We supply builders of guarded sheet-cutting cells. They need an open, single-table gantry machine that cuts flat sheet metal with a fibre laser, ready to stand inside their own enclosure. They bring the laser source with its fibre, the chiller, the control cabinet, the fume extractor and compressed air at 6 bar, and want all services to meet the machine at fixed connection points.

The machine runs two shifts a day among sparks, slag and metal dust. Sheets arrive by crane or are pushed on by hand. Whatever the sheet lies on will burn away, and one person must be able to renew it without tools. Slag and dropped cut-outs must come out along one long side while the table stays in place. An operator at either end must be able to stop the machine.

The maker is a sheet-metal and welding shop with a small machine shop. Its press brake folds lengths up to 1.25 m. Its longest mill table takes 2 m, and it has no furnace.

| Need | Target or limit |
|---|---|
| Sheet | 1,500 × 3,000 mm, up to 600 kg |
| Cutting head | 2.5 kg, 100 mm vertical travel |
| Traverse speed | 80 m/min horizontally, 0.5 m/s vertically |
| Horizontal acceleration | 0.7 g |
| Positioning | ±0.1 mm |
| Cutting gas at the head | 16 bar |
| Downdraught at the cut | at least 0.35 m/s |
| Extractor | 2,500 m³/h, 273 mm pipe |
| Laser fibre, smallest bend | R150 flexing, R100 at rest |
| Slag held between clearings | 300 kg |
| Loading height | 700 to 1,000 mm |
| Overall size, ready to cut | 5.0 × 3.0 × 2.0 m |
| Mass | 3.5 t |
| Volume | 150 a year |

## Design

**What moves, and what stays still**

A 3 m sheet can pass under a fixed gantry, or the gantry can pass over the sheet. A moving table needs at least 6 m of floor, against a limit of 5 m, and it would accelerate 600 kg of sheet. So the sheet lies still. A low gantry runs along the bed, a carriage runs across it, and a short slide lifts the head.

The rails sit at the edges of the table, 730 mm above the floor. Rails near the floor would need tall legs, which add moving mass and rock when the gantry brakes. The bed is 4,100 mm long: 3,000 of travel, 410 of gantry, and the folded bellows at each end.

**Speed rules out a long screw**

With a 20 mm lead, 80 m/min needs 4,000 rpm. A 32 mm screw 3.3 m long whips at about 560 rpm, so both long axes use helical racks. A 30-tooth pinion moves 200 mm a turn. Behind a 5:1 reducer, a 2,000 rpm servo gives exactly 1,333 mm/s.

The gantry has a drive on each side, as an off-centre carriage would skew one driven from a single side. Each 7.2 N m servo pushes 7.2 × 5 × 0.95 / 0.0318 = 1,075 N, or 2,150 N for the pair.

I estimate the gantry at 193 kg and the carriage with slide at 50 kg. The two rotors add about 76 kg as felt at the rack. At 0.7 g that asks 319 × 6.87 = 2,190 N, just over the continuous rating but far below the 5,400 N peak. With the carriage at one end, the nearer drive gives about 1,220 N of its 2,700 N peak. Accelerating fills only part of a cycle. The carriage feels like 80 kg and asks 550 N of its 715 N.

The vertical axis is short, so a 16 × 10 ball screw suits it. At 3,000 rpm it gives 500 mm/s. Its servo has a brake, because the head would otherwise sink when power goes.

**A beam light enough to throw about**

The beam is a 6063 aluminium extrusion, 230 deep and 126 high, with inner ribs. Its second moment is about 21 × 10⁶ mm⁴, so the 50 kg carriage at mid-span bends it 500 × 1,780³ / (48 × 70,000 × 21 × 10⁶) = 0.04 mm. The same section in steel adds 100 kg. Steel with a third of the wall weighs the same, but its 4 mm top would give the end stops' M8 screws only three turns of thread. At 287 m a year the beam earns a die.

One rail lies on top of the beam and one in its front face, so the carriage hangs close to the beam. The saddle, Z base and slide are milled from 6061 plate.

**A straight bed from a shop that cannot mill it**

The bed is welded from S235 hollow sections. The side tubes are 250 × 250 × 10. Their width makes room for rail, rack and pinion side by side; midway between posts, 1,400 N of gantry bends one 0.002 mm.

Milling the tubes themselves would thin a 10 mm wall unevenly. Instead, separate bars are welded on top with 7 mm of stock. An outside works relieves the bed and mills all eight bars in one holding. Each seat has a 3 mm shoulder, so rails and racks are pushed straight, not measured straight. Panels, borders and side trays follow a 1,025 mm bay, which the brake can fold.

**A table that is meant to burn**

Sixty toothed slats of 3 mm steel stand loose in combs, in three lift-out grates. If one slat takes 500 N, five times its even share, its 25 mm root over a 415 mm span sees 500 × 415 / 4 / 312 = 166 MPa. If all 600 kg stood on one grate, the middle comb would see about 105 MPa. Sixteen ball units at 864 mm carry a sheet in, but its rear edge leaves them 405 mm early and drops onto the bellows, which need a bridge before release. Slats, grates, funnels and drawer pans stay bare, as paint would burn.

**Drawing fumes where the cut is**

Spread over the whole 4.8 m² table, 2,500 m³/h gives only 0.145 m/s. Each grate is therefore a zone with two funnels, and an air cylinder slides a sheet gate along the central duct. Opening one zone of 1.59 m² gives 0.44 m/s.

Slag falls through the funnels into three drawers, which roll out on the right. A cover over each drawer keeps the fan from drawing on the workshop floor.

**Leading a stiff fibre through three axes**

Three energy chains carry the lines of the moving axes from a connector box on the left. The fibre bends at R205 in the first chain and R250 in the third. In the second it lies on the outer layer, 16 mm off the middle of an R135 chain. The 60 mm links cut across the bend, so at their middles that makes √(135² − 30²) + 16 = R148, short of R150. An R150 chain, which gives R163, must take its place before release. Behind the head box it rests in a clamped loop of nominal R110. Water and gas fittings sit below a shelf in the connector box, with the electrical sockets above it.

**Ends of travel**

If the drives lose torque at full speed, the gantry carries ½ × 319 × 1.333² = 283 J into two polyurethane buffers, which I estimate can take 350 J. An off-centre carriage puts 158 J on one, of its 175 J. The carriage brings 71 J to one buffer good for about 77 J. The buffers' maker must confirm both figures. With power on, switches ahead of the buffers make the drives brake an axis that overruns.

At the ends of travel the cross bellows must close to 138 mm and open to 1,638. That room is found by standing their end walls 54 mm beyond the beam, astride the Y servos. The price is service: changing such a servo means taking off the cover and that wall.

**What is bought, and the order of building**

Guides, racks, reducers, servos, bellows, chains and the cutting head are bought. The head's 5 mm cover glass, free over 26 mm, sees about 13 MPa at 16 bar. At 150 machines a year, the rest is mostly sawn, laser cut, folded, welded and milled, without press tools.

The milled bed receives gates, funnels and grates, then rails and racks. Pedestals go onto the ball blocks. The beam is built up on a bench and set on two dowels, with a round hole at one end and a slot at the other. Carriage, slide and head follow, then panels, drawers and covers, and last the chain links, which snap together round the lines. A pump on the gantry oils the guides, ball nut and racks. A jack screw sets each pinion's mesh.

**Check against the brief**

- Sheet area: met; the head reaches 1,500 × 3,000 over slats that span 1,536 × 3,003.
- 600 kg sheet: met for a sheet laid down, at 166 MPa of S235's 235; a dropped sheet is to be tested.
- Head and travel: met, 2.5 kg and 100 mm.
- Speeds: met, 80 m/min and 0.5 m/s.
- 0.7 g: met on estimated masses, using some peak force; motor heating is to be tested.
- ±0.1 mm: to be tested. At nominal centres the mesh has 0.15 mm of backlash, which 0.19 mm of jacking closes. A 10 °C rise lengthens 3 m of Y rack 0.36 mm, which the buyer's controller must correct, and the beam 0.2 mm more than the steel below it; the pedestals must give, and their load on the guides is to be worked out.
- 16 bar: not shown; fused silica breaks at about 50 MPa, sooner if scratched, so the head's maker must confirm the glass; valves and hoses are to be proof-tested.
- Downdraught: 0.44 m/s calculated, if the buyer's extractor keeps its flow at 28 m/s through the duct's holes; leakage and cuts at a zone's edge are to be tested.
- Extractor pipe: met, a 273 mm spigot.
- Fibre: missed in flexing, R148 in the second chain against R150, until the wider chain is fitted; met at rest, at R104 where the R110 loop rises. The fibre's play in the second chain is to be tested.
- 300 kg of slag: to be tested. 100 kg a drawer puts only about 35 MPa in its floor, but slag heaps up under the funnels and may block them sooner.
- Loading height: met, slats at 800 and balls at 864 mm.
- Loading by hand: not met until the bellows are bridged.
- Size: met, 4.43 × 2.58 × 1.76 m with the head raised.
- Mass: about 3.0 t estimated; to be weighed.
- Volume: the processes suit 150 a year; capacity is to be confirmed, above all for the outside milling.
- Tool-free renewal: met; slats lift out.
- Slag from one side: met by the drawers for slag and small pieces; long strips could lodge in a funnel, which is to be tested.
- Stops: not met yet. Two buttons at each end trip the safety relay in the buyer's cabinet, but that cuts servo power at once, and the gantry coasts. The buyer must let the drives brake first.
- Two shifts, sparks and dust: not shown; the lives of guides and screw must be calculated, and a spark-proof bellows cloth specified.
- Fixed connections: met, in the connector box and, for air, fumes, gates and stops, the rear wall.

The tightest margins are the fibre's loop and the carriage buffer; the fibre's bend in the second chain, loading by hand and the stops fall short.

design.py (build123d, millimetres) builds the pieces and their assembly, and ends with product, the parts list, where each made piece names the folder of its shop programs. Its other words: bodies: what moves as one, the first standing still; joins: how the copies of a body hold; joints: a tree, each at 0 in the pose drawn; loops: pins that close a linkage; couples: gears, screws, belts and cables; cables: drawn only; order: each copy with the way it comes from, and how far; show: about six seconds of the product at work; slings: cloth or cord fast to two bodies; carries: the load of its use; yearly: how many are made in a year; spec: the ratings, loads, sizes and flows of such a product; drives: what moves each axis; tools: tool points with their payload. Part 1 of 5:

FILE: design.py
"""Open single-table fibre laser cutter for sheets of 1500 x 3000.

Y carries the gantry along the bed, X the carriage along the beam, Z the head. Pieces of the gantry and the carriage are
sized from the middle of the beam, those of the bed from the front edge of the slat field; heights count from the floor.
"""
import math
from contextlib import contextmanager
from dataclasses import dataclass

from build123d import *


# ---------------------------------------------------------------- axes
TABLE = 800  # slat tips above the floor
GANTRY_Y, CARRIAGE_X, TIP_Z = 3000, 337, 880
Y_TRAVEL, X_TRAVEL, Z_TRAVEL, FOCUS_TRAVEL = 3000, 1500, 100, 12
Y_MID = 1825  # the gantry at half its travel

# ---------------------------------------------------------------- bed; tubes are (width, height, wall)
BED_Y0, BAY, BAYS = -160, 1025, 4  # panels, borders and trays come one bay long, for the brake
BED_L = BAY * BAYS
BED_Y1, BED_MID = BED_Y0 + BED_L, BED_Y0 + BED_L / 2
BAY_HOLES = (45, BAY / 2, BAY - 45)
SIDE_X, BED_TOP, BED_BOTTOM, CROSS_TOP = 970, 710, 100, 690
SIDE_TUBE, SILL, POST = (250, 250, 10), (250, 100, 8), (200, 200, 8)
CROSS_TUBE, TIE, DUCT = (100, 200, 6), (120, 60, 5), (250, 150, 5)
CROSS_BORDER, LEDGE, PANEL_RAIL = (100, 100, 5), (60, 30, 4), (40, 40, 5)  # walls as thick as their screws
SILL_TOP = BED_BOTTOM + SILL[1]
POST_H = BED_TOP - SIDE_TUBE[1] - SILL_TOP
FRAME_IN, FRAME_OUT = SIDE_X - SIDE_TUBE[0] / 2, SIDE_X + SIDE_TUBE[0] / 2
POST_YS = (BED_Y0 + 110, BAY, 2 * BAY, 3 * BAY, BED_Y1 - 110)
CROSS_YS = (0, *POST_YS[1:])
CROSS_BORDER_YS = (-52, 3 * BAY + 52, POST_YS[-1])
DUCT_Z, SPIGOT = CROSS_TOP - CROSS_TUBE[1] - DUCT[1] / 2, (273, 100, 4)
BED_ANGLE, BED_ANGLE_X = (50, 50, 4), 1114  # it carries a bellows' outer leg and guards the pinion
FOOT_YS = [POST_YS[0] + k * (POST_YS[-1] - POST_YS[0]) / 3 for k in range(4)]
FOOT_PLATE, FOOT_PAD, PAD_SLOPE, PAD_SEAT = (160, 25), (100, 22), 18, (44, 3)
END_WALL_T, END_WALL_TOP, OUTRIGGER_T = 6, 840, 8
LEDGE_X, LEDGE_TOP = 1155, 835
BALL_YS, BALL_Z = [80 + 425 * k for k in range(8)], 16
PANEL_X, PANEL_ZS, PANEL_RAIL_ZS = LEDGE_X + LEDGE[0] / 2, (105, 812), (135, 560, 765)
HOOD_Y, HOOD_ZS, STOP_BUTTON_Z = -346, (135, 700, 755), 640
BUTTON_HOLE = 22.3  # IEC 60947-5-1, size 22
STOP_LEAD = (PANEL_RAIL[0] / 2 - PANEL_X, PANEL_RAIL_ZS[1])  # the stop circuit's lead runs inside a panel rail
SHEET, BRACKET, ARM_T = 2, 3, 6  # covers; trays; the arms that pull the chains

# ---------------------------------------------------------------- table
GRATES, GRATE_W, GRATE_BAR = 3, 1554, (8, 100)
GRATE_L, GRATE_Z = BAY - 1, CROSS_TOP + SHEET
GRATE_YS = [BAY * (k + 0.5) for k in range(GRATES)]
COMB_XS, COMB_T, COMB_TOP, COMB_SLOT = (-745, -415, 0, 415, 745), 3, 776, 3.4
SLATS, SLAT_PITCH, SLAT_T, SLAT_H = 20, 50, 3, 45
TEETH, TOOTH_PITCH, TOOTH_H, TOOTH_TIP = 64, 24, 20, 2
BORDER_XS, BORDER_TOP = (779, 830, 883), CROSS_TOP + CROSS_BORDER[1]
DECK_W, REAR_DECK_YS, FRONT_DECK_YS = 1650, (3140, BED_Y1 - 2), (BED_Y0 + 2, -65)
FUNNEL_X, FUNNEL_FLOOR, FUNNEL_H, FUNNEL_SLOPE, FUNNEL_LIP, FUNNEL_RIM = 421, (322, 378), 348, 53, 56, 12
FUNNEL_Z = CROSS_TOP - FUNNEL_H
DRAWER_XS, DRAWER_W, DRAWER_ZS, DRAWER_SIDE_T, DRAWER_WALL_X = (-620, PANEL_X + SHEET), 520, (216, 334), 4, 610
TRACK, TRACK_PLAY, WHEEL_D, WHEEL_W, WHEEL_XS = (40, 40, 4), 2.5, 50, 15, (-585, 1220)  # play on each side; a pair is welded to a gauge
STUD_HEAD = 7  # it stands past the wheel, and keeps it out of the rolled angle's root of R6
TRACK_Y = DRAWER_W / 2 + DRAWER_SIDE_T + WHEEL_W + STUD_HEAD + TRACK_PLAY + TRACK[2]
WHEEL_Z, LEG_Y = SILL_TOP + TRACK[2] + WHEEL_D / 2, TRACK_Y + 2
TRACK_STOP, TRACK_STOP_Y = (20, 14, 40), 277  # higher than the axle, so that a wheel can't climb it
DRAWER_TRAVEL, DRAWER_LIFT = FRAME_OUT - TRACK_STOP[0] - WHEEL_D / 2 - WHEEL_XS[0], TRACK_STOP[2] + 2
HANDLE = (12, 200, 55, 24)  # rod, span, reach, bend

# ---------------------------------------------------------------- fume extraction
# Each grate is a zone, and only the gate under the head is open: 2500 m3/h draw 0.44 m/s through a bare grate, and more past a sheet.
DUCT_BOTTOM, DUCT_TOP, DUCT_MOUTH, HATCH = DUCT_Z - DUCT[1] / 2, DUCT_Z + DUCT[1] / 2, (220, 138), (300, 170)
DUCT_HOLES, DUCT_HOLE, DUCT_HOLE_PITCH = 5, 40, 45  # in two rows, to each funnel
GATE_STROKE, GATE_WINDOW, GATE_RIM, GATE_PLAY, GATE_LUG = 250, (230, 90), 20, 1, (40, 48, 4)
CYLINDER_Z, CYLINDER_L, CYLINDER_CAP, AIR_WAY = 525, GATE_STROKE + 60, (27, 16), (45, 25)  # the air tubes' hole: its x, its size
LUG_AT = CYLINDER_L + 34  # from the cylinder's foot, with the rod drawn in
LUG_HOLE, END_WASHER = 20, (9, 28, 3)  # the rod is clamped between two washers, wherever it stands free in the hole
BRANCH, BRANCH_X, BRANCH_Z = (250, 100, 4), DUCT[0] / 2 + GATE_PLAY + SHEET + 2, 425  # from a funnel to the gate
FUNNEL_TOE = FUNNEL_X - FUNNEL_FLOOR[0] / 2 - 2 * SHEET * math.tan(math.radians(FUNNEL_SLOPE / 2))
BRANCH_L = FUNNEL_TOE - (BRANCH_Z - FUNNEL_Z) / math.tan(math.radians(FUNNEL_SLOPE)) - BRANCH_X
GRILLE = (11, 21, 16, (50, 155))  # slots, pitch, width, and from where to where up the wall
GRILLE_HOOD = (260, 200, 35)  # how far up the wall it starts, its length, its slope


# ---------------------------------------------------------------- guides
@dataclass(frozen=True)
class Guide:
    """A profile rail and its ball block, to ISO 12090."""
    rail: tuple  # width, height, waist
    hole: tuple  # hole, counterbore, its depth
    height: float  # from the rail's seat to the block's top
    gap: float
    block: tuple  # width, length, length of the steel
    screws: tuple  # pitch along, pitch across, thread, depth
    oil: float  # from the block's middle to the oil port in the top of an end cap


GUIDE_25 = Guide((23, 22, 16.6), (7, 11, 9), 40, 5.5, (48, 84, 58), (35, 35, 6, 8), 35.5)
GUIDE_20 = Guide((20, 17.5, 14.6), (6, 9.5, 8.5), 30, 4.6, (44, 77.5, 50.5), (36, 32, 5, 6), 32)
GUIDE_15 = Guide((15, 15, 11), (4.5, 7.5, 5.3), 28, 4.3, (34, 61.4, 39.4), (26, 26, 4, 5), 25)
RAIL_PITCH, Y_RAIL_L, X_RAIL_L, Z_RAIL_L = 60, 3600, 1800, 300
SHOULDER = 3  # each rail and rack is pushed against a shoulder that is milled with its seat
Y_RAIL_X, Y_BLOCK_Y = 905, 150
RAIL_BAR, RACK_BAR = ((-16, 24), 20), ((2, 32), 30)  # edges, from the rail's middle and the rack's pitch line; seat height
BAR_STOCK = 7  # over the shoulders, for the bow of the tubes and the pull of the welds
Y_RAIL_Z, Y_RACK_Z = BED_TOP + RAIL_BAR[1], BED_TOP + RACK_BAR[1]

# ---------------------------------------------------------------- rack drives, the same three times
MODULE, PINION_TEETH, FELT_TEETH, PINION_FEED, RATIO = 2, 30, 18, 200, 5
RACK_PITCH = PINION_FEED / PINION_TEETH
HELIX = math.acos(math.pi * MODULE / RACK_PITCH)
FLANK = math.atan(math.tan(math.radians(20)) / math.cos(HELIX))
PINION_R, FELT_R, BACKLASH = PINION_FEED / math.tau, FELT_TEETH * RACK_PITCH / math.tau, 0.15
RACK, RACK_L, RACK_HOLES, RACK_HOLE_PITCH, RACK_HOLE_Y = 24, 1680, 13, 125, 14
RACK_DROP = 46  # from the face that carries a drive down to the rack's seat
FELT_AT = (62, PINION_R - FELT_R)
MOTOR_PLATE, WASHER_T, JACK_BLOCK, JACK_Y = (176, 96, 12), 1.6, (50, 14, 16), -60
REDUCER_FLANGE_T, SPACER, OIL_PORT = 12, (28, 10, 2.5), 6
REDUCER_H, REDUCER_PILOT, REDUCER_CIRCLE, SHAFT_D, PINION_HOLE = 127, 80, 100, 22, 78
SERVO_FLANGE, SERVO_PILOT, SERVO_CIRCLE, Y_SERVO_L, X_SERVO_L = 130, 110, 145, 185, 160
SERVO_Z, HUB_SCREW_DROP = MOTOR_PLATE[2] + REDUCER_H, 21
HUB_SCREW_X, HUB_SLIT = 17.5, 1.5  # the M6 at 14 N m clamps over 50 N m; the motor's peak is 18
PLUG_X, PLUG_Y, POWER_DROP, ENCODER_DROP = 18, 88, 95, 55  # cable outlets, from the servo's axis and its top
Y_PINION_X, X_PINION_Y = 1035, -20

# ---------------------------------------------------------------- ends of travel
# Y: the servos stop the gantry between the switch and the buffers; without torque, two buffers stop it.
# X: a first switch, X_SLOW before each end, has the driver brake to 400 mm/s; from that it stops between the limit switch and the buffer.
#    Without torque the buffer stops it, before the head box meets the end cover.
Y_OVERRUN, X_OVERRUN, Z_OVERRUN = (5, 60), (2, 7), (1.5, 3)  # past the travel to where a switch opens, and to the buffer
X_SLOW, X_BUFFER_STROKE = 40, 14
Y_BUFFER, Y_BUFFER_Z, BED_STOP, SOLE_STRIKER = (50, 70, 10), 32, (60, 50, 60), (50, 40, 50)  # a buffer is (diameter, length, thread)
X_BUFFER, X_BUFFER_Z, STOP_BLOCK, SADDLE_STRIKER = (50, 30, 10), 27, (50, 50, 50), (30, 50, 37)
DOG, BED_DOG_L, BEAM_DOG_L, SENSOR_L, SENSOR_GAP = (30, 16, 20), 100, 70, 74, 2

# ---------------------------------------------------------------- central oiling
DISTRIBUTOR, DISTRIBUTOR_HOLES, OUTLET_PITCH, OUTLET_REACH = (96, 20, 14), 80, 14, 28
ELBOW_AXIS, ELBOW_REACH, OIL_HOLE = 8, 16, 9
FILLER_AT, FILLER_HOLE = (-115, 1100), 60  # in the outer cheek, before the pump's filler neck

# ---------------------------------------------------------------- gantry
PLATE, WALL = 16, 5  # machined plates; walls of the pedestals
PEDESTAL_XS, PEDESTAL_Y, PEDESTAL_TOP = (836, 864, 1114), 200, 937
PEDESTAL_KNEES, SKIRT_T = (815, 915), 4
SOLE_Z = Y_RAIL_Z + GUIDE_25.height
SOLE_BOTTOM, SOLE_TOP = SOLE_Z - SHOULDER, SOLE_Z + PLATE
BLOCK_GROOVE, SPOT_FACE = (Y_RAIL_X - GUIDE_25.block[0] / 2 - 4, Y_RAIL_X + GUIDE_25.block[0] / 2), 25  # the blocks lie against its outer flank
SEAT_XS, SEAT_Y, GUSSET_Y = (890, 961), 110, 98
BEAM_END_X, BEAM_CAP_T, OIL_WAY, Y_SENSOR_X = 957, 4, (78, 980, 20), 944
BEAM_L, BEAM_Y, BEAM_ZS, BEAM_SEAT_Z = 2 * BEAM_END_X, 115, (944, 1070), 1080
BEAM_CAP = [(128, BEAM_ZS[0] + 1), (128, 1086), (104, 1122)]  # half of its outline, which the folds of the bellows pass over
WALL_STANDOFF, BELLOWS_WALL_T = (5, 8, 50, 8), 4  # a standoff is (thread, flats, length, stud)
BELLOWS_WALL_X = BEAM_END_X + BEAM_CAP_T + WALL_STANDOFF[2]  # past the beam's end, so that the folded bellows has its room
WALL_BACK, WALL_Y = BELLOWS_WALL_X + BELLOWS_WALL_T, 178
SERVO_WAY = [(106, BEAM_ZS[0]), (106, 1106), (50, 1106), (50, 1116)]  # half of the wall's opening, round a Y servo and its plugs
BEAM_WALLS, BEAM_RIB, BEAM_RIB_Y = (20, 7, 8, 12), 5, 45  # front, rear, bottom, top
BEAM_PAD, RECESS, CELL_R = (22, 6), (22, 2), 3  # a pad's seat and its shoulder
TOP_RAIL_Y, FRONT_RAIL_Z, TOP_BLOCK_X, FRONT_BLOCK_X = 90, 1012, 75, 50
FRONT_RAIL_Y = RECESS[1] - BEAM_Y
BEAM_SHOULDERS = (TOP_RAIL_Y + GUIDE_20.rail[0] / 2, X_PINION_Y + PINION_R + RACK - MODULE)  # behind the top rail; behind the rack
RECESS_ZS = [FRONT_RAIL_Z - GUIDE_20.rail[0] / 2 + z for z in (0, RECESS[0])]  # the front rail stands on its lower flank
GUIDE_ANGLE, GUIDE_Y, GUIDE_L = (100, 28, 3), 170, 2 * (BELLOWS_WALL_X - SHEET)
GUIDE_NOTCH = (SEAT_XS[0] - 10, GUIDE_Y - BEAM_Y, 10)  # round a beam seat: where it starts, what it leaves of the leg, its corner
COVER_Y, COVER_TOP, COVER_SLOPE = PEDESTAL_Y + WALL, 1190, (70, 80)
BELLOWS_T, BELLOWS_BAND, FRAME_LIP = 0.5, 27, 12
Y_BELLOWS = [(-130, 715), (-130, 825), (130, 825), (130, 715)]  # crest of a fold
Y_FRAME_RIM = [(u, max(z, BED_TOP + BED_ANGLE[2] + BAR_STOCK)) for u, z in Y_BELLOWS]  # the steel end frames clear the bow of the welded bed
X_BELLOWS = [(-163, 946), (-163, 1098), (-125, 1155), (125, 1155), (163, 1098), (163, 946)]
Y_BELLOWS_X, Y_FOLDS, X_FOLDS = 972, (62, 34.5), (35, 28.5)  # count and flank; at the ends of travel they open to about 80% of the flat cloth

# ---------------------------------------------------------------- carriage and slide
BOX_X, BOX_ZS, BOX_REAR, UPRIGHT_T = 117, (928, 1460), 199, 5
COVER_X = X_TRAVEL / 2 + BOX_X + SHEET + X_OVERRUN[1] + X_BUFFER_STROKE
DOOR_SEAM, DOOR_FRONT, DOOR_CHIN, DOOR_CREASE = -315, -410, -370, 1135
HINGE_ZS, HINGE_KNUCKLE, LEAF_T, KNOB_AT = (1065, 1305), 8, 1.5, (-297, 1350)
KNOB_STUD, KNOB_PILOT, KNOB_TURNS = 20, (9, 1.5), 4  # a lock nut inside the box stops the knob after these turns
SADDLE_Z = BEAM_SEAT_Z + GUIDE_20.height
SADDLE_TOP = SADDLE_Z + PLATE
BASE_BACK = FRONT_RAIL_Y - GUIDE_20.height
BASE_FACE, BASE_ZS, RIB = BASE_BACK - PLATE, (975, 1293), (20, 20)
Z_RAIL_X, Z_RAIL_Y, Z_RAIL_Z, Z_BLOCK_ZS = 50, BASE_FACE - RIB[1], 1135, (1105, 1225)
RIB_X, Z_SHOULDER_X = Z_RAIL_X + 1, Z_RAIL_X + GUIDE_15.rail[0] / 2
SLIDE_BACK, SLIDE_T, SLIDE_X, SLIDE_ZS = Z_RAIL_Y - GUIDE_15.height, 12, 92, (985, 1265)
SLIDE_FACE = SLIDE_BACK - SLIDE_T
SUPPORT_H = 25  # axis height of the BK12 and BF12 supports
SCREW_Y, SCREW_ZS, LEAD, NUT_Z = BASE_FACE - SUPPORT_H, (1025, 1215), 10, 1175
NUT_BRACKET, Z_BRACKET_T, Z_SERVO_L, COUPLING_Z = (58, 44, 35), 12, 145, 1254
Z_SERVO_Z = BASE_ZS[1] + Z_BRACKET_T
HEAD_OFFSET, HEAD_L, HEAD_HOLES = 60, 345, (120.5, 145.5, 170.5)
OPTIC_Y, FIBRE_PLUG_L = SLIDE_FACE - HEAD_OFFSET, 140
GAS_INLET, WATER_INLET = (52, 0, 122), (21, 21, 270)
WINDOW_Z, FOCUS_Z, COLLIMATOR_Z = 98, 125, 228  # above the nozzle's tip
WINDOW_T = 5  # the cover glass bears the pressure of the cutting gas
X_SENSORS, Z_DOG, PREAMP_AT = ((100, -78), (62, -100)), (82, 1240), (-68, 1165)  # the slow-down switch, then the limit switch
BOARD, BOARD_HOLES, BOARD_T, STANDOFF = (64, 64), 54, 1.6, 8
BOARD_STANDOFF = (3, 5.5, STANDOFF, 6)
BOARD_PLUGS = [(0, -22), (-11, 2), (11, 2), (-11, 22), (11, 22)]  # the trunk, then four inputs

Y_RANGE = [Y_MID + way * Y_TRAVEL / 2 - GANTRY_Y for way in (-1, 1)]
X_RANGE = [way * X_TRAVEL / 2 - CARRIAGE_X for way in (-1, 1)]
Z_RANGE = [TABLE - TIP_Z, TABLE - TIP_Z + Z_TRAVEL]
HERE, HALF_TURN = Location(), Rot(0, 0, 180)
OPPOSITE = Pos(0, 2 * BED_MID) * HALF_TURN  # from the right side of the bed to the left
GANTRY, CARRIAGE = Pos(0, GANTRY_Y), Pos(CARRIAGE_X, GANTRY_Y)
OPEN_ZONE = int((GANTRY_Y + OPTIC_Y) // BAY)


# ---------------------------------------------------------------- energy chains
@dataclass(frozen=True)
class Chain:
    """It leaves its fixed pin along the plane's x, bends toward y, and comes back to the moving pin at x = end."""
    axis: str
    between: tuple
    plane: Location
    end: float
    radius: float
    links: int
    pitch: float
    width: float
    height: float
    cheek: float
    bracket: float
    sense: int = 1  # of the axis along the plane's x
    foot: int = -1  # the fixed end is screwed down outside (-1) or inside (1) the bend

    def pins(self, straight):
        def along(s):
            turn = min(max(s - straight, 0) / self.radius, math.pi)
            back = max(s - straight - math.pi * self.radius, 0)
            return min(s, straight) + self.radius * math.sin(turn) - back, self.radius * (1 - math.cos(turn))

        s, found = 0, [(0, 0)]
        for _ in range(self.links):
            for _ in range(5):  # a link is a chord of the bend
                s += self.pitch - math.dist(along(s), found[-1])
            found.append(along(s))
        return found

    def lay(self, moved=0):
        """Each pin and the heading of what follows it, with the moving end so far from where it stands."""
        end = self.end + self.sense * moved
        straight = (self.links * self.pitch - math.pi * self.radius + end) / 2
        for _ in range(6):
            pins = self.pins(straight)
            straight += (end - pins[-1][0]) / 2
        headings = [math.degrees(abs(math.atan2(b[1] - a[1], b[0] - a[0]))) for a, b in zip(pins, pins[1:])]
        return list(zip(pins, headings + [180]))

    def places(self):
        return [self.plane * Pos(*pin) * Rot(0, 0, heading) for pin, heading in self.lay()]

    def bends(self, moved=0):
        headings = [heading for _, heading in self.lay(moved)[:-1]]
        return [b - a for a, b in zip([0] + headings, headings)]


Y_CHAIN_AT, Y_CHAIN_PIN = (-1252, 1750, 455), -20
X_CHAIN_AT, X_CHAIN_PIN = (-85, 256, 915), -25
Z_CHAIN_AT, Z_CHAIN_PIN = (0, BOX_REAR + UPRIGHT_T + 18, 1430), 1462
LINK_SWING = 31
LINK_BAR, LINK_PLAY, CAP_D = 3, 0.3, 24
Y_CHAIN = Chain("Y", ("bed", "gantry"), Plane(Y_CHAIN_AT, (0, -1, 0), (-1, 0, 0)).location, Y_CHAIN_AT[1] - GANTRY_Y - Y_CHAIN_PIN,
                radius=225, links=30, pitch=80, width=105, height=56, cheek=9, bracket=60, sense=-1)
X_CHAIN = Chain("X", ("gantry", "carriage"), GANTRY * Plane(X_CHAIN_AT, (1, 0, 0), (0, -1, 0)).location, CARRIAGE_X + X_CHAIN_PIN - X_CHAIN_AT[0],
                radius=135, links=21, pitch=60, width=84, height=50, cheek=8, bracket=34)
Z_CHAIN = Chain("Z", ("carriage", "slide"), CARRIAGE * Plane(Z_CHAIN_AT, (0, 0, 1), (1, 0, 0)).location, Z_CHAIN_PIN - Z_CHAIN_AT[2],
                radius=(Z_CHAIN_AT[1] - OPTIC_Y) / 2, links=17, pitch=50, width=68, height=36, cheek=6, bracket=34, foot=1)
CHAINS = (Y_CHAIN, X_CHAIN, Z_CHAIN)
Y_TRAY_XS, Y_TRAY_Z = (-1320, -PANEL_X - SHEET), Y_CHAIN_AT[2] - Y_CHAIN.height / 2
X_TRAY_Y, X_TRAY_Z = 350, X_CHAIN_AT[2] - X_CHAIN.height / 2
Y_ARM_Z, X_SHELF_Z = Y_TRAY_Z + 2 * Y_CHAIN.radius, X_TRAY_Z + 2 * X_CHAIN.radius
# The fibre is one that may flex at R150 and lie at R100. It has R209 in the Y chain, R151 in the X chain, R250 in the Z chain, and one clamped loop.
FIBRE_LAYER, FIBRE_BEND, LOOP_R = 16, 200, 110  # off the chains' middle; on the bed and round the pedestal; behind the head box
STAY_X, STAY_Z, STAY_W, CLAMP_H = 17, 1257, 24, 14
INLET_YS, INLET_TOP = (BED_MID, BED_MID + 580), 690  # the connector box
INLET_SHELF = (INLET_YS[1] - 300, 575)  # front edge and top; sockets lie over it, water and gas under it
SOCKET_X, SOCKET_ZS, SOCKET_CUT = -1254, (606, 658), (82, 35)
PORT_AT = {"water in": (-1296, 450), "water out": (-1296, 486), "oxygen": (-1213, 452), "nitrogen": (-1213, 492), "laser fibre": (-1290, 536)}
GLAND, GLAND_PITCH = 40, 1.5  # IEC 60423; the fibre's plug passes the gland's nut with its water nipples on
VALVE_AT, VALVE_PORT_Z = (-1215, INLET_YS[1] - 230, Y_TRAY_Z), Y_TRAY_Z + 25
CABLE_WAY = (-62, (X_SHELF_Z + 2, X_SHELF_Z + X_CHAIN.height - 2))  # the notch in the upright: its end, its two edges

# ---------------------------------------------------------------- screw seats, shared by a screw and the pieces it joins
UP, DOWN, FRONT, BACK, LEFT, RIGHT = (0, 0, 1), (0, 0, -1), (0, -1, 0), (0, 1, 0), (-1, 0, 0), (1, 0, 0)
THREAD_PITCH = {3: 0.5, 4: 0.7, 5: 0.8, 6: 1, 8: 1.25, 10: 1.5, 12: 1, 14: 1, 16: 1.5, 22: 1.5, 24: 3}
CLEAR = {3: 3.4, 4: 4.5, 5: 5.5, 6: 6.6, 8: 9, 10: 11, 14: 14.5, 40: 40.5}
CAP_HEAD = {3: 5.5, 4: 7, 5: 8.5, 6: 10, 8: 13, 10: 16}
WELD_NUT_H = {4: 3.5, 5: 4}
TIGHT, SLIP = {6: 5.98, 8: 7.98}, {6: 6.03, 8: 8.03}  # reamed for ISO 2338 dowels
DOWEL_FLOAT = 2  # of two dowels in one piece, the right one stands in a slot that points at the left one


def seats(way, xs, ys, zs):
    """A grid of places that look along way."""
    xs, ys, zs = (v if isinstance(v, (list, tuple)) else [v] for v in (xs, ys, zs))
    return [Plane((x, y, z), z_dir=way).location for x in xs for y in ys for z in zs]


def pair(half, *middles):
    return [middle + way * half for middle in middles or [0] for way in (-1, 1)]


def row(count, pitch, middle=0):
    return [middle + (k - (count - 1) / 2) * pitch for k in range(count)]


def square(way, circle, z, y=0):
    """Four places on a bolt circle."""
    return seats(way, pair(circle / math.sqrt(8)), pair(circle / math.sqrt(8), y), z)


def on(frames, places):
    return [frame * place for frame in (frames if isinstance(frames, list) else [frames]) for place in places]


def rail_seats(guide, length):
    return seats(UP, row(length // RAIL_PITCH, RAIL_PITCH), 0, guide.rail[1] - guide.hole[2])


def block_seats(guide, grip=0):
    return seats(UP, pair(guide.screws[0] / 2), pair(guide.screws[1] / 2), guide.height + grip)


def frame_seats(crest):
    return seats(UP, row(3, 95), max(z for _, z in crest) + FRAME_LIP / 2, SHEET)


def end_seats(chain, side):
    """In the fixed (-1) or the moving (1) end bracket."""
    foot = chain.foot if side < 0 else 1
    return seats((0, -foot, 0), side * (chain.bracket - 8), foot * (chain.height / 2 - LINK_BAR), pair(chain.width / 4))


def behind(places, grip):
    """Where the nuts of these screws sit."""
    return on(places, [Pos(0, 0, -grip) * Rot(180, 0, 0)])


BAY_PLACES = [Pos(0, BED_Y0 + k * BAY) for k in range(BAYS)]
BED_SIDES, GANTRY_ENDS = [HERE, OPPOSITE], [GANTRY, GANTRY * HALF_TURN]
BORDER_SEATS = seats(UP, BORDER_XS[2] - 8, BAY_HOLES, BED_TOP + SHEET)
PANEL_SEATS = seats(RIGHT, PANEL_X + SHEET, BAY_HOLES, PANEL_RAIL_ZS)
TRAY_SEATS = seats(LEFT, Y_TRAY_XS[1] - BRACKET, BAY_HOLES, PANEL_RAIL_ZS[1])
DECK_SEATS = seats(UP, (-700, -150, 150, 700), 29, BORDER_TOP + BRACKET)
CROSS_BORDERS = [Pos(0, y) * (HALF_TURN if y < 0 else HERE) for y in CROSS_BORDER_YS]
HOOD_SEATS = seats(FRONT, row(3, 530), BED_Y0 - END_WALL_T - SHEET, (HOOD_ZS[0] - 18, HOOD_ZS[2] + 18))
HOODS = [Pos(x, 0) for x in pair(PANEL_X / 2)]
BALL_SEATS = seats(UP, 0, pair(26), 2)
BALLS = [Pos(0, y, LEDGE_TOP) for y in BALL_YS]
LEDGES = [Pos(side * LEDGE_X, 0) for side in (1, -1)]
HATCH_SEATS = seats(FRONT, pair(HATCH[0] / 2 - 10), BED_Y0 - END_WALL_T - SHEET, pair(60, DUCT_Z))
CYLINDER = Plane((0, (BAY - CROSS_TUBE[0]) / 2, CYLINDER_Z), RIGHT, FRONT).location  # its foot, from the middle of its zone
GATE_VALVES = Pos(AIR_WAY[0], CROSS_YS[GRATES] + 250, DUCT_TOP) * Rot(0, 0, 90)
REAR_BUTTONS = seats(BACK, pair(740), BED_Y1 + END_WALL_T, STOP_BUTTON_Z)
REAR_STOP_PORT, AIR_PORT, VALVE_PORT = seats(BACK, (-740, 200, 250), BED_Y1 + END_WALL_T, 450)
GRATE_EARTH, TABLE_EARTH = seats(UP, 0, 0, GRATE_BAR[1]), seats(FRONT, -802, BED_Y1, 730)
LEFT_GRATE_SIDES = [Pos((GRATE_BAR[0] - GRATE_W) / 2, y, GRATE_Z) for y in GRATE_YS]
X_RACK_SEATS = seats(UP, row(RACK_HOLES, RACK_HOLE_PITCH), RACK_HOLE_Y, RACK - 7)
RACK_DOWELS = seats(UP, pair(RACK_HOLES * RACK_HOLE_PITCH / 2), RACK_HOLE_Y, RACK)
X_RACK_DOWEL = RACK_DOWELS[:1]  # the shoulder aligns the steel rack, and one dowel places it along the aluminium beam
RACK_LENGTHS = [Pos(x, 0) for x in pair(RACK_L / 2)]  # on Y two are butted
Y_RACK_SEATS = on(RACK_LENGTHS, X_RACK_SEATS)
STOP_SEATS, STOP_DOWEL = seats(UP, 15, pair(14), 32), seats(UP, 36, 0, 0)
Y_STOP, X_STOP = Y_TRAVEL / 2 + PEDESTAL_Y + Y_OVERRUN[1] + Y_BUFFER[1], X_TRAVEL / 2 + BOX_X + X_OVERRUN[1] + X_BUFFER[1]
Y_STOPS = [Pos(x, Y_MID, BED_TOP) * Rot(0, 0, turn) * Pos(Y_STOP, 0) for x in (Y_PINION_X, -Y_PINION_X) for turn in (-90, 90)]
X_STOPS = [Pos(0, X_PINION_Y, BEAM_ZS[1]) * turn * Pos(X_STOP, 0) for turn in (HALF_TURN, HERE)]
Y_BUFFER_SEAT, X_BUFFER_SEAT = seats(LEFT, 0, 0, Y_BUFFER_Z), seats(LEFT, 0, 0, X_BUFFER_Z)
STRIKERS, STRIKER_SEATS = seats(UP, pair(BOX_X - SADDLE_STRIKER[0] / 2), X_PINION_Y, SADDLE_Z), seats(UP, 0, pair(16), PLATE)
Y_RAILS = [Pos(x, Y_MID, Y_RAIL_Z) * Rot(0, 0, 90) for x in (Y_RAIL_X, -Y_RAIL_X)]
Y_BLOCKS = [Pos(Y_RAIL_X, y, Y_RAIL_Z) * Rot(0, 0, 90) for y in pair(Y_BLOCK_Y)]
Y_RACKS = [Pos(side * (Y_PINION_X - PINION_R), Y_MID, Y_RACK_Z) * Rot(0, 0, side * 90) for side in (-1, 1)]
X_RACK = Pos(0, X_PINION_Y + PINION_R, BEAM_SEAT_Z)
X_RAILS = [Pos(0, TOP_RAIL_Y, BEAM_SEAT_Z), Pos(0, FRONT_RAIL_Y, FRONT_RAIL_Z) * Rot(90, 0, 0)]
X_BLOCKS = [rail * Pos(x, 0) for rail, half in zip(X_RAILS, (TOP_BLOCK_X, FRONT_BLOCK_X)) for x in pair(half)]
Z_RAILS = [Plane((x, Z_RAIL_Y, Z_RAIL_Z), UP, FRONT).location for x in pair(Z_RAIL_X)]
Z_BLOCKS = [rail * Pos(z - Z_RAIL_Z, 0) for rail in Z_RAILS for z in Z_BLOCK_ZS]
Y_BLOCK_SEATS = on(Y_BLOCKS, block_seats(GUIDE_25, PLATE - 7))
X_BLOCK_SEATS = on(X_BLOCKS, block_seats(GUIDE_20, PLATE - 5.3))
Z_BLOCK_SEATS = on(Z_BLOCKS, block_seats(GUIDE_15, SLIDE_T - 4.4))
Y_DRIVE, X_DRIVE = Pos(Y_PINION_X, 0, SOLE_TOP) * Rot(0, 0, 90), Pos(0, X_PINION_Y, SADDLE_TOP)
MOTOR_PLATE_SEATS = seats(UP, pair(76), pair(32), MOTOR_PLATE[2])
REDUCER_SEATS, SERVO_SEATS = square(DOWN, REDUCER_CIRCLE, 6.5), square(UP, SERVO_CIRCLE, 12)
JACK_SEATS, JACK_SCREW = seats(UP, pair(16), JACK_Y, JACK_BLOCK[2]), seats(FRONT, 0, -MOTOR_PLATE[1] / 2 - 20, 7)
BEAM_SEATS = seats(UP, (905, 941), pair(62), BEAM_ZS[0] + BEAM_WALLS[2])
BEAM_DOWEL = seats(UP, 923, 0, BEAM_ZS[0] + BEAM_WALLS[2])
BEAM_END_SEATS = seats(RIGHT, SEAT_XS[1], pair(BEAM_RIB_Y), (sum(BEAM_ZS) / 2, BEAM_ZS[1] - 7))
BEAM_WAYS = seats(RIGHT, SEAT_XS[1], pair(OIL_WAY[0]), OIL_WAY[1])  # an oil line and a switch's lead run through the beam
WALL_SEATS = seats(RIGHT, WALL_BACK, pair(120), 985) + seats(RIGHT, WALL_BACK, pair(64), 1114)
WALL_STANDOFF_SEATS = on(WALL_SEATS, [Pos(0, 0, -BELLOWS_WALL_T - WALL_STANDOFF[2])])
GUIDE_SEATS = seats(DOWN, (-810, -420, -30, 30, 420, 810), 80, BEAM_ZS[0] - GUIDE_ANGLE[2])
HANGER_SEATS = on([HERE, HALF_TURN], on(GUIDE_SEATS[2:4], [Pos(0, 0, BRACKET)]))
X_TRAY_SEATS = seats(BACK, (25, 184, PEDESTAL_XS[2] - 184, PEDESTAL_XS[2] - 25), COVER_Y + BRACKET, 920)
X_TRAYS = [HERE, Pos(-PEDESTAL_XS[2], 0)]
HUNG_SEATS = X_TRAY_SEATS[:2] + on(X_TRAYS[1], X_TRAY_SEATS[2:])  # where the trays meet the hanger
COVER_SEATS = seats(RIGHT, PEDESTAL_XS[2] + SHEET, row(3, 160), PEDESTAL_TOP - 11)
ARM_SEATS = seats(LEFT, -PEDESTAL_XS[2] - ARM_T, (20, 70), Y_ARM_Z + 22)
Y_SENSOR_SEATS = seats(UP, Y_SENSOR_X, pair(Y_BLOCK_Y), SOLE_TOP)
X_SENSOR_SEATS = [Pos(x, y, SADDLE_TOP) for x, y in X_SENSORS]
Z_SENSOR_SEATS = seats(BACK, Z_DOG[0], BASE_BACK, [Z_DOG[1] + z + way * (DOG[0] / 2 + Z_OVERRUN[0]) for z, way in zip(Z_RANGE, (-1, 1))])
Y_SENSOR_REACH, X_SENSOR_REACH, Z_SENSOR_REACH = (gap - DOG[2] - SENSOR_GAP for gap in (SOLE_TOP - BED_TOP, SADDLE_TOP - BEAM_ZS[1], BASE_BACK - SLIDE_BACK))
BASE_SEATS = seats(FRONT, (-88, -20, 20, 88), BASE_FACE + 6.5, SADDLE_Z + PLATE / 2)
BASE_DOWELS, BASE_OIL_WAYS = (seats(FRONT, pair(106), BASE_FACE, z) for z in (SADDLE_Z + PLATE / 2, SADDLE_TOP + 16))
UPRIGHT_SEATS = seats(BACK, row(3, 90), BOX_REAR + UPRIGHT_T, SADDLE_Z + PLATE / 2)
SHELF_X = X_CHAIN_PIN - 30
SHELF_SEATS = seats(BACK, pair(15, SHELF_X), BOX_REAR + UPRIGHT_T + ARM_T, X_SHELF_Z - 28)
BOX_SADDLE_SEATS, BOX_BASE_SEATS = (seats(LEFT, -BOX_X - SHEET, ys, zs) + seats(RIGHT, BOX_X + SHEET, ys, zs)
                                    for ys, zs in (((-100, 90), SADDLE_Z + PLATE / 2), (BASE_BACK - PLATE / 2, (1200, 1250))))
SUPPORT_SEATS = seats(FRONT, pair(23), BASE_FACE - 32.5, (SCREW_ZS[0] - 10, SCREW_ZS[1] + 6, SCREW_ZS[1] + 19))
NUT_SEATS = square(UP, 38, NUT_Z + 10, SCREW_Y)
NUT_BRACKET_SEATS = seats(FRONT, pair(22), SLIDE_FACE + 5.3, (NUT_Z - 27, NUT_Z - 8))
Z_BRACKET_SEATS = seats(UP, pair(Z_RAIL_X), (BASE_FACE + 8, BASE_FACE - 10), Z_SERVO_Z)
Z_SERVO_SEATS = square(UP, 70, Z_SERVO_Z + 8, SCREW_Y)
HEAD = Pos(0, OPTIC_Y, TIP_Z)
HEAD_SEATS = seats(FRONT, pair(37.5), HEAD_OFFSET - 5, HEAD_HOLES)
FIBRE_PLUG, PLUG_NIPPLES = HEAD * Pos(0, 0, HEAD_L), seats(LEFT, -23, 0, (75, 35))  # water in, water out
MAST_SEATS = seats(FRONT, pair(16), SLIDE_FACE - ARM_T, (1228, 1253))
Z_DOG_SEATS = seats(FRONT, Z_DOG[0], SLIDE_FACE, pair(7, Z_DOG[1]))
PREAMP_SEATS = seats(FRONT, PREAMP_AT[0], SLIDE_FACE - 2, pair(32, PREAMP_AT[1]))
HINGES = [Plane((-BOX_X - SHEET, DOOR_SEAM, z), FRONT, LEFT).location for z in HINGE_ZS]
HINGE_SEATS = seats(UP, pair(14), pair(15), LEAF_T)
KNOB_SEAT = seats(RIGHT, BOX_X + 2 * SHEET, *KNOB_AT)
BOARD_SEATS = seats(UP, pair(BOARD_HOLES / 2), pair(BOARD_HOLES / 2), BOARD_T)
GANTRY_BOARD = Plane((WALL_BACK + STANDOFF, -142, 1060), BACK, RIGHT).location
CARRIAGE_BOARD = Plane((70, BOX_REAR - STANDOFF, 1215), RIGHT, FRONT).location
PUMP_AT = (WALL_BACK, 115, 1010)
PUMP_SEATS = seats(LEFT, -BELLOWS_WALL_T, 0, (72, 92))
DISTRIBUTOR_SEATS, PEDESTAL_OIL_SEATS = seats(UP, pair(DISTRIBUTOR_HOLES / 2), 0, DISTRIBUTOR[2]), seats(DOWN, pair(DISTRIBUTOR_HOLES / 2), 0, -WALL)
Y_DISTRIBUTORS = [Plane((x, -PEDESTAL_Y, 888), LEFT, BACK).location for x in pair(921)]
X_DISTRIBUTOR, Z_DISTRIBUTOR = Pos(0, 184, SADDLE_TOP), Plane((74, SLIDE_FACE, 1165), DOWN, FRONT).location
Y_ELBOWS = [[Plane((side * Y_RAIL_X, y, SOLE_TOP), way, UP).location for y, way in zip(pair(Y_BLOCK_Y - GUIDE_25.oil), (FRONT, (side, 0, 0)))] for side in (-1, 1)]
SADDLE_ELBOWS = [Plane((x, TOP_RAIL_Y, SADDLE_TOP), BACK, UP).location for x in pair(TOP_BLOCK_X - GUIDE_20.oil)]
BASE_ELBOWS = [Plane((x, BASE_FACE, FRONT_RAIL_Z), UP, FRONT).location for x in pair(FRONT_BLOCK_X + GUIDE_20.oil)]
SLIDE_ELBOWS = [Plane((x, SLIDE_FACE, z - way[2] * GUIDE_15.oil), way, FRONT).location for z, way in zip(Z_BLOCK_ZS, (UP, DOWN)) for x in pair(Z_RAIL_X)]
NUT_PORT = Plane((24, 0, 5), FRONT, RIGHT).location
NUT_ELBOW = Pos(0, SCREW_Y, NUT_Z) * NUT_PORT
STAY_SEATS = seats(BACK, STAY_X, BOX_REAR + UPRIGHT_T + ARM_T, (STAY_Z + 22, STAY_Z + 40))
FIBRE_CLAMP, CLAMP_SEAT = Pos(STAY_X, X_CHAIN_AT[1] + 2 * LOOP_R, STAY_Z), seats(UP, 0, -13, CLAMP_H)
SOCKET_SEATS = seats(BACK, pair(51.5), 4, pair(16))  # housing size 16B, EN 175301-801
SOCKETS = [Pos(SOCKET_X, INLET_YS[1] + BRACKET, z) for z in SOCKET_ZS]
*PORTS, FIBRE_PORT = [seats(BACK, x, INLET_YS[1] + BRACKET, z)[0] for x, z in PORT_AT.values()]
LID_SEATS = seats(LEFT, Y_TRAY_XS[0] - SHEET, row(3, 240, sum(INLET_YS) / 2), Y_TRAY_Z + 35)
VALVE_SEATS = seats(UP, 0, pair(48), 3)
EARTH_SEAT, FRAME_EARTH = seats(UP, -1282, INLET_YS[1] - 130, INLET_SHELF[1]), seats(BACK, -1120, BED_Y1 + END_WALL_T, 300)
GANTRY_EARTH, CARRIAGE_EARTH = seats(LEFT, -PEDESTAL_XS[2], 110, 882), seats(UP, -103, 145, SADDLE_TOP)
Y_FRAME = Plane((Y_BELLOWS_X, 0, 0), RIGHT, FRONT).location  # an end frame that looks to the front
Y_FRAME_BACK = Plane((Y_BELLOWS_X, 0, 0), LEFT, BACK).location
X_FRAME = Plane((0, 0, 0), BACK, RIGHT).location
CARRIAGE_FRAMES = [turn * Pos(BOX_X + SHEET, 0) * X_FRAME for turn in (HERE, HALF_TURN)]
WALL_FRAME = Pos(BELLOWS_WALL_X, 0) * HALF_TURN * X_FRAME
PEDESTAL_FRAMES = [Pos(0, -COVER_Y) * Y_FRAME, Pos(0, COVER_Y) * Y_FRAME_BACK]
BED_FRAMES = [Pos(0, BED_Y0) * Y_FRAME_BACK, Pos(0, BED_Y1) * Y_FRAME]
BELLOWS_SIDES = [HERE, Pos(-2 * Y_BELLOWS_X, 0)]


def chain_seats(chain, side, frame=HERE):
    """The screws of a chain's fixed or moving end, as seen from that frame."""
    return on(frame.inverse() * (chain.plane if side < 0 else chain.places()[-1]), end_seats(chain, side))


# ---------------------------------------------------------------- features; each works on the part that is being built
CUT = Mode.SUBTRACT
ON_FACE, UNDER_FACE = (Align.CENTER, Align.CENTER, Align.MIN), (Align.CENTER, Align.CENTER, Align.MAX)


def across(y):
    """The x-z plane at y; it looks to the front."""
    return Plane.XZ.offset(-y)


def block(xs, ys, zs, mode=Mode.ADD):
    with Locations((min(xs), min(ys), min(zs))):
        Box(abs(xs[1] - xs[0]), abs(ys[1] - ys[0]), abs(zs[1] - zs[0]), align=Align.MIN, mode=mode)


def disc(d, z0, z1, at=HERE, mode=Mode.ADD):
    with Locations(at * Pos(0, 0, z0)):
        Cylinder(d / 2, z1 - z0, align=ON_FACE, mode=mode)


def prism(plane, depth, corners, radius=0, mode=Mode.ADD):
    with BuildSketch(plane) as outline:
        Polygon(*corners, align=None)
        if radius:
            fillet(outline.vertices(), radius)
    extrude(outline.sketch, depth, dir=plane.z_dir, mode=mode)


def oblong(us, vs):
    return [(us[0], vs[0]), (us[1], vs[0]), (us[1], vs[1]), (us[0], vs[1])]


def octagon(size, corner):
    a, b = size / 2, size / 2 - corner
    return [(a, -b), (a, b), (b, a), (-b, a), (-a, b), (-a, -b), (-b, -a), (b, -a)]


def hexagon(flats, z0, z1, mode=Mode.ADD):
    with BuildSketch(Plane.XY.offset(z0)) as outline:
        RegularPolygon(flats / 2, 6, major_radius=False)
    extrude(outline.sketch, z1 - z0, mode=mode)


def turned(corners, at=HERE, mode=Mode.ADD):
    """Revolves (radius, z) corners about z."""
    with BuildSketch(Plane(at * Plane.XZ.location)) as section:
        Polygon(*corners, align=None)
    revolve(section.sketch, Axis(at.position, Plane(at).z_dir), mode=mode)


def pilot_bore(d, z0, z1, at=HERE):
    """A seat with a lead-in at its upper end."""
    turned([(0, z0), (d / 2, z0), (d / 2, z1 - 0.3), (d / 2 + 0.3, z1), (0, z1)], at, CUT)


def tube(plane, size, length):
    """A hollow section to EN 10219, as far to each side of the plane."""
    w, h, wall = size
    with BuildSketch(plane) as section:
        RectangleRounded(w, h, 2 * wall)
        RectangleRounded(w - 2 * wall, h - 2 * wall, wall, mode=CUT)
    extrude(section.sketch, length / 2, both=True)


def angle_bar(plane, size, length):
    w, h, wall = size
    prism(plane.offset(-length / 2), length, [(0, 0), (w, 0), (w, wall), (wall, wall), (wall, h), (0, h)])


def beside(path, distance):
    """The path shifted to its right."""
    ways = [(Vector(b) - Vector(a)).normalized() for a, b in zip(path, path[1:])]
    normals = [Vector(way.Y, -way.X) for way in ways]
    shifts = [(a + b) * (distance / (1 + a.dot(b))) for a, b in zip(normals[:1] + normals, normals + normals[-1:])]
    return [(u + shift.X, v + shift.Y) for (u, v), shift in zip(path, shifts)]


def folded(plane, width, t, path):
    """Sheet that lies to the right of the path, bent at each corner with an inside radius of one thickness."""
    other = beside(path, t)
    with BuildSketch(plane) as section:
        Polygon(*other, *path[::-1], align=None)
        for k in range(1, len(path) - 1):
            left = (Vector(path[k]) - Vector(path[k - 1])).cross(Vector(path[k + 1]) - Vector(path[k])).Z > 0
            for corner, radius in ((path[k], t), (other[k], 2 * t)) if left else ((other[k], t), (path[k], 2 * t)):
                fillet(section.vertices().sort_by_distance((*corner, 0))[0], radius)
    extrude(section.sketch, width, dir=plane.z_dir)


def fold(plane, reach, width, angle):
    """Bends the cover sheet that lies on the plane up or down at y = reach; gives the plane of the flange."""
    centre = 2 * SHEET if angle > 0 else -SHEET
    with BuildSketch(Plane(plane.location * Pos(0, reach, SHEET / 2) * Rot(90, 0, 0))) as edge:
        Rectangle(width, SHEET)
    pivot = plane.location * Pos(0, reach, centre)
    revolve(edge.sketch, Axis(pivot.position, plane.x_dir * math.copysign(1, angle)), abs(angle))
    return Plane(pivot * Rot(angle, 0, 0) * Pos(0, 0, -centre))


def drill(places, d, depth):
    with Locations(*places):
        Cylinder(d / 2, depth, align=UNDER_FACE, mode=CUT)

def clear(places, thread, depth):
    drill(places, CLEAR[thread], depth)


def dowel_slot(places, d, depth):
    """A slip fit across, and free along x."""
    with BuildSketch(*[Plane(place.position, RIGHT, Plane(place).z_dir) for place in places]) as outline:
        SlotCenterToCenter(DOWEL_FLOAT, SLIP[d])
    extrude(outline.sketch, -depth, mode=CUT)


def counterbore(places, thread, depth):
    clear(places, thread, depth)
    with Locations(*places):
        Cylinder(CAP_HEAD[thread] / 2 + {4: 0.25, 8: 1}.get(thread, 0.5), max(10, 2 * thread), align=ON_FACE, mode=CUT)


def tap(places, thread, depth, blind=False):
    """Depth counts from the screw's seat; a blind hole is drilled three pitches further."""
    drill(places, thread, depth)
    if blind:
        drill(places, round(thread - THREAD_PITCH[thread], 1), depth + 3 * THREAD_PITCH[thread])


# ================================================================ bed weldment
def make_side_tube():
    with BuildPart() as part:
        tube(Plane.XZ, SIDE_TUBE, BED_L)
        tap(on(Pos(-SIDE_X, -BED_MID, SIDE_TUBE[1] / 2 - BED_TOP), on(BAY_PLACES, BORDER_SEATS)), 5, 15)
    return part.part


def make_sill():
    with BuildPart() as part:
        tube(Plane.XZ, SILL, BED_L)
        drill(seats(DOWN, 0, [y - BED_MID for y in FOOT_YS], -SILL[1] / 2), 25, SILL[2])  # the levelling screws rise in here
    return part.part


def make_post():
    with BuildPart() as part:
        tube(Plane.XY, POST, POST_H)
        drill(seats(FRONT, 0, -POST[1] / 2, 0), 6.6, POST[2])  # vent
    return part.part


def make_cross_tube():
    foot = Pos(0, -BAY / 2, CROSS_TUBE[1] / 2 - CROSS_TOP) * CYLINDER
    with BuildPart() as part:
        tube(Plane.YZ, CROSS_TUBE, 2 * FRAME_IN)
        tap([foot], 22, CROSS_TUBE[2])  # rear thread of an ISO 6432 cylinder of 20
        drill([foot * Pos(AIR_WAY[0], 0)], AIR_WAY[1], CROSS_TUBE[0])
    return part.part


def make_tie():
    with BuildPart() as part:
        tube(Plane.YZ, TIE, 2 * FRAME_IN)
        drill(seats(DOWN, 0, 0, -TIE[1] / 2), 6.6, TIE[2])  # vent
    return part.part


def make_duct():
    with BuildPart() as part:
        tube(Plane.XZ, DUCT, BED_L)
        inlets = [y - BED_MID for middle in GRATE_YS for y in row(DUCT_HOLES, DUCT_HOLE_PITCH, middle)]
        drill(seats(RIGHT, DUCT[0] / 2, inlets, row(2, DUCT_HOLE_PITCH, BRANCH_Z - DUCT_Z)), DUCT_HOLE, DUCT[0])
        tap(on(Pos(0, -BED_MID, -DUCT_Z) * GATE_VALVES, VALVE_SEATS), 5, 10)
    return part.part


def make_duct_hatch():
    with BuildPart() as part:
        prism(across(BED_Y0 - END_WALL_T), SHEET, oblong(pair(HATCH[0] / 2), pair(HATCH[1] / 2, DUCT_Z)), 6)
        clear(HATCH_SEATS, 5, SHEET)
    return part.part


def make_gate():
    """It rides astride the duct; its windows open both funnels of a zone, and its blank ends shut them."""
    (length, height), side = GATE_WINDOW, DUCT[0] / 2 + GATE_PLAY
    bottom, end = BRANCH_Z - height / 2 - GATE_RIM, length / 2 + GATE_RIM
    with BuildPart() as part:
        folded(across(end + GATE_STROKE), 2 * end + GATE_STROKE, SHEET, [(side, bottom), (side, DUCT_TOP), (-side, DUCT_TOP), (-side, bottom)])
        prism(Plane.YZ.offset(-BRANCH_X), 2 * BRANCH_X, oblong(pair(length / 2), pair(height / 2, BRANCH_Z)), 10, CUT)
    return part.part


def make_gate_lug():
    width, height, t = GATE_LUG
    with BuildPart() as part:
        block(pair(width / 2), (DUCT_TOP + SHEET - CYLINDER_Z, DUCT_TOP + SHEET - CYLINDER_Z + height), pair(t / 2))
        drill([Pos(0, 0, t / 2)], LUG_HOLE, t)
    return part.part


def make_drawer_cover():
    """It closes a drawer's top round the two funnels, so that the fan draws from the table and not from the floor."""
    side, hem = DRAWER_W / 2 + DRAWER_SIDE_T + TRACK_PLAY + 2 * SHEET, DUCT_BOTTOM - 25
    with BuildPart() as part:
        folded(Plane.YZ.offset(DRAWER_XS[0]), -2 * DRAWER_XS[0], SHEET, [(-side, hem), (-side, DUCT_BOTTOM), (side, DUCT_BOTTOM), (side, hem)])
        a, b = (size / 2 - FUNNEL_RIM + 4 for size in FUNNEL_FLOOR)
        for x in pair(FUNNEL_X):
            prism(Plane.XY.offset(DUCT_BOTTOM - SHEET), SHEET, oblong(pair(a, x), pair(b)), 10, CUT)
    return part.part


def make_branch():
    with BuildPart() as part:
        tube(Plane.YZ.offset(BRANCH_L), BRANCH, 2 * BRANCH_L)
        split(bisect_by=Plane(Pos(BRANCH_L, 0) * Rot(0, FUNNEL_SLOPE, 0)), keep=Keep.BOTTOM)  # along the funnel's wall
    return part.part


def make_spigot():
    with BuildPart() as part:
        disc(SPIGOT[0], 0, SPIGOT[1])
        disc(SPIGOT[0] - 2 * SPIGOT[2], 0, SPIGOT[1], mode=CUT)
    return part.part


def make_cross_border():
    with BuildPart() as part:
        tube(Plane.YZ, CROSS_BORDER, GRATE_W)
        tap(on(Pos(0, 0, CROSS_BORDER[1] / 2 - BORDER_TOP), DECK_SEATS), 5, 10)
    return part.part


def make_ledge():
    with BuildPart() as part:
        tube(Plane.XZ, LEDGE, BED_L)
        tap(on(Pos(0, -BED_MID, LEDGE[1] / 2 - LEDGE_TOP), on(BALLS, BALL_SEATS)), 4, 10)
    return part.part


def make_panel_rail():
    with BuildPart() as part:
        tube(Plane.XZ, PANEL_RAIL, BED_L)
        tap(on(BAY_PLACES, seats(RIGHT, PANEL_RAIL[0] / 2, [y - BED_MID for y in BAY_HOLES], 0)), 5, 10)
    return part.part


def make_outrigger():
    with BuildPart() as part:
        neck, top = LEDGE_X - LEDGE[0] / 2, LEDGE_TOP - LEDGE[1]
        nose = [(PANEL_X - PANEL_RAIL[0], z) for z in (115, top - 18)] + [(PANEL_X - 6, top - 10), (PANEL_X - 6, top)]
        prism(across(OUTRIGGER_T / 2), OUTRIGGER_T, [(FRAME_OUT, 115), *nose, (neck, top), (neck, BED_TOP), (FRAME_OUT, BED_TOP - 30)])
    return part.part


def way_bar(size, length, shoulder):
    """Seat and shoulder are milled on the welded and stress-relieved bed. Two lengths make a side"""
    edges, height = size
    block(pair(length / 2), edges, (-height, SHOULDER))
    block(pair(length / 2), (edges[0], shoulder), (0, SHOULDER), CUT)


def make_rail_bar():
    with BuildPart() as part:
        way_bar(RAIL_BAR, Y_RAIL_L / 2, GUIDE_25.rail[0] / 2)
        tap(rail_seats(GUIDE_25, Y_RAIL_L // 2), 6, 40)
    return part.part


def make_rack_bar():
    with BuildPart() as part:
        way_bar(RACK_BAR, RACK_L, RACK - MODULE)
        tap(X_RACK_SEATS, 6, 33, blind=True)
        drill(RACK_DOWELS, TIGHT[6], RACK + 16)
    return part.part


def make_bed_stop():
    with BuildPart() as part:
        block((0, BED_STOP[0]), pair(BED_STOP[1] / 2), (0, BED_STOP[2]))
        tap(Y_BUFFER_SEAT, Y_BUFFER[2], 16, blind=True)
    return part.part


def make_bed_angle():
    with BuildPart() as part:
        angle_bar(Plane.YZ, BED_ANGLE, BED_L)
    return part.part


def make_bed_dog():
    with BuildPart() as part:
        Box(BED_DOG_L, *DOG[1:], align=ON_FACE)
    return part.part


def make_track():
    with BuildPart() as part:
        angle_bar(Plane.YZ, TRACK, 2 * FRAME_OUT)
    return part.part


def make_track_stop():
    with BuildPart() as part:
        Box(*TRACK_STOP, align=ON_FACE)
    return part.part


def end_wall(y, frame):
    shoulder = PEDESTAL_XS[0]
    half = [(PANEL_X, BED_BOTTOM), (PANEL_X, END_WALL_TOP), (shoulder, END_WALL_TOP), (shoulder - 40, BORDER_TOP)]
    prism(across(y), END_WALL_T, half + [(-x, z) for x, z in half[::-1]], 3)
    prism(across(y), END_WALL_T, oblong(pair(DUCT_MOUTH[0] / 2), pair(DUCT_MOUTH[1] / 2, DUCT_Z)), 10, CUT)
    tap(on(BELLOWS_SIDES, on(frame, frame_seats(Y_BELLOWS))), 4, 10)


def make_front_wall():
    with BuildPart() as part:
        end_wall(BED_Y0, BED_FRAMES[0])
        tap(on(HOODS, HOOD_SEATS) + HATCH_SEATS, 5, 10)
        tap(seats(BACK, STOP_LEAD[0], BED_Y0, STOP_LEAD[1]), 16, END_WALL_T)
    return part.part


def make_rear_wall():
    with BuildPart() as part:
        end_wall(BED_Y1 + END_WALL_T, BED_FRAMES[1])
        drill(REAR_BUTTONS, BUTTON_HOLE, END_WALL_T)
        tap([REAR_STOP_PORT, VALVE_PORT], 16, END_WALL_T)
        tap([AIR_PORT], 14, END_WALL_T)
        tap(TABLE_EARTH, 5, END_WALL_T)
        tap(FRAME_EARTH, 6, END_WALL_T)
        tap(seats(FRONT, STOP_LEAD[0], BED_Y1, STOP_LEAD[1]), 16, END_WALL_T)
    return part.part


def make_foot_plate():
    with BuildPart() as part:
        prism(Plane.XY, FOOT_PLATE[1], oblong(pair(FOOT_PLATE[0] / 2), pair(FOOT_PLATE[0] / 2)), 10)
        tap(seats(UP, 0, 0, FOOT_PLATE[1]), 24, FOOT_PLATE[1])
    return part.part


def make_foot_pad():
    (d, h), (seat, depth) = FOOT_PAD, PAD_SEAT
    with BuildPart() as part:
        turned([(0, 0), (d / 2, 0), (d / 2, h / 2), (d / 2 - PAD_SLOPE, h), (seat / 2, h), (seat / 2, h - depth), (0, h - depth)])
    return part.part


def make_stop_block():
    with BuildPart() as part:
        block((0, STOP_BLOCK[0]), pair(STOP_BLOCK[1] / 2), (0, STOP_BLOCK[2]))
        clear(STOP_SEATS, 8, STOP_BLOCK[2])
        drill(behind(STOP_SEATS, 0), CAP_HEAD[8] + 2, STOP_BLOCK[2])  # counterbores
        drill(on(Pos(0, 0, STOP_BLOCK[2]), STOP_DOWEL), SLIP[8], STOP_BLOCK[2])
        tap(X_BUFFER_SEAT, X_BUFFER[2], 15, blind=True)
    return part.part


# ================================================================ table
def make_slat():
    half = TEETH * TOOTH_PITCH / 2
    flanks = ((-TOOTH_TIP / 2, 0), (TOOTH_TIP / 2, 0), (TOOTH_PITCH / 2, -TOOTH_H))
    teeth = [(x + dx, z) for x in row(TEETH, TOOTH_PITCH) for dx, z in flanks]
    with BuildPart() as part:
        prism(across(SLAT_T / 2), SLAT_T, [(half, -SLAT_H), (-half, -SLAT_H), (-half, -TOOTH_H), *teeth])
    return part.part


def make_comb():
    with BuildPart() as part:
        block(pair(COMB_T / 2), pair(GRATE_L / 2 - GRATE_BAR[0]), (0, COMB_TOP - GRATE_Z))
        with Locations(*[(0, y, TABLE - SLAT_H - GRATE_Z) for y in row(SLATS, SLAT_PITCH)]):
            Box(COMB_T, COMB_SLOT, SLAT_H, align=ON_FACE, mode=CUT)
    return part.part


def make_grate_end():
    with BuildPart() as part:
        Box(GRATE_W, *GRATE_BAR, align=ON_FACE)
    return part.part


def make_grate_side():
    with BuildPart() as part:
        Box(GRATE_L - 2 * GRATE_BAR[0], *GRATE_BAR, align=ON_FACE)
        tap(GRATE_EARTH, 4, 10, blind=True)
    return part.part


def make_border():
    inner, outer, foot = BORDER_XS
    with BuildPart() as part:
        folded(across(BAY - 0.5), BAY - 1, SHEET,
               [(inner, BORDER_TOP - 15), (inner, BORDER_TOP), (outer, BORDER_TOP), (outer, BED_TOP + SHEET), (foot, BED_TOP + SHEET)])
        clear(BORDER_SEATS, 5, SHEET)
    return part.part


def deck(ys, borders):
    with BuildPart() as part:
        prism(Plane.XY.offset(BORDER_TOP), BRACKET, oblong(pair(DECK_W / 2), ys), 4)
        clear(on(borders, DECK_SEATS), 5, BRACKET)
    return part.part


def make_rear_deck():
    return deck(REAR_DECK_YS, CROSS_BORDERS[1:])


def make_front_deck():
    return deck(FRONT_DECK_YS, CROSS_BORDERS[:1])
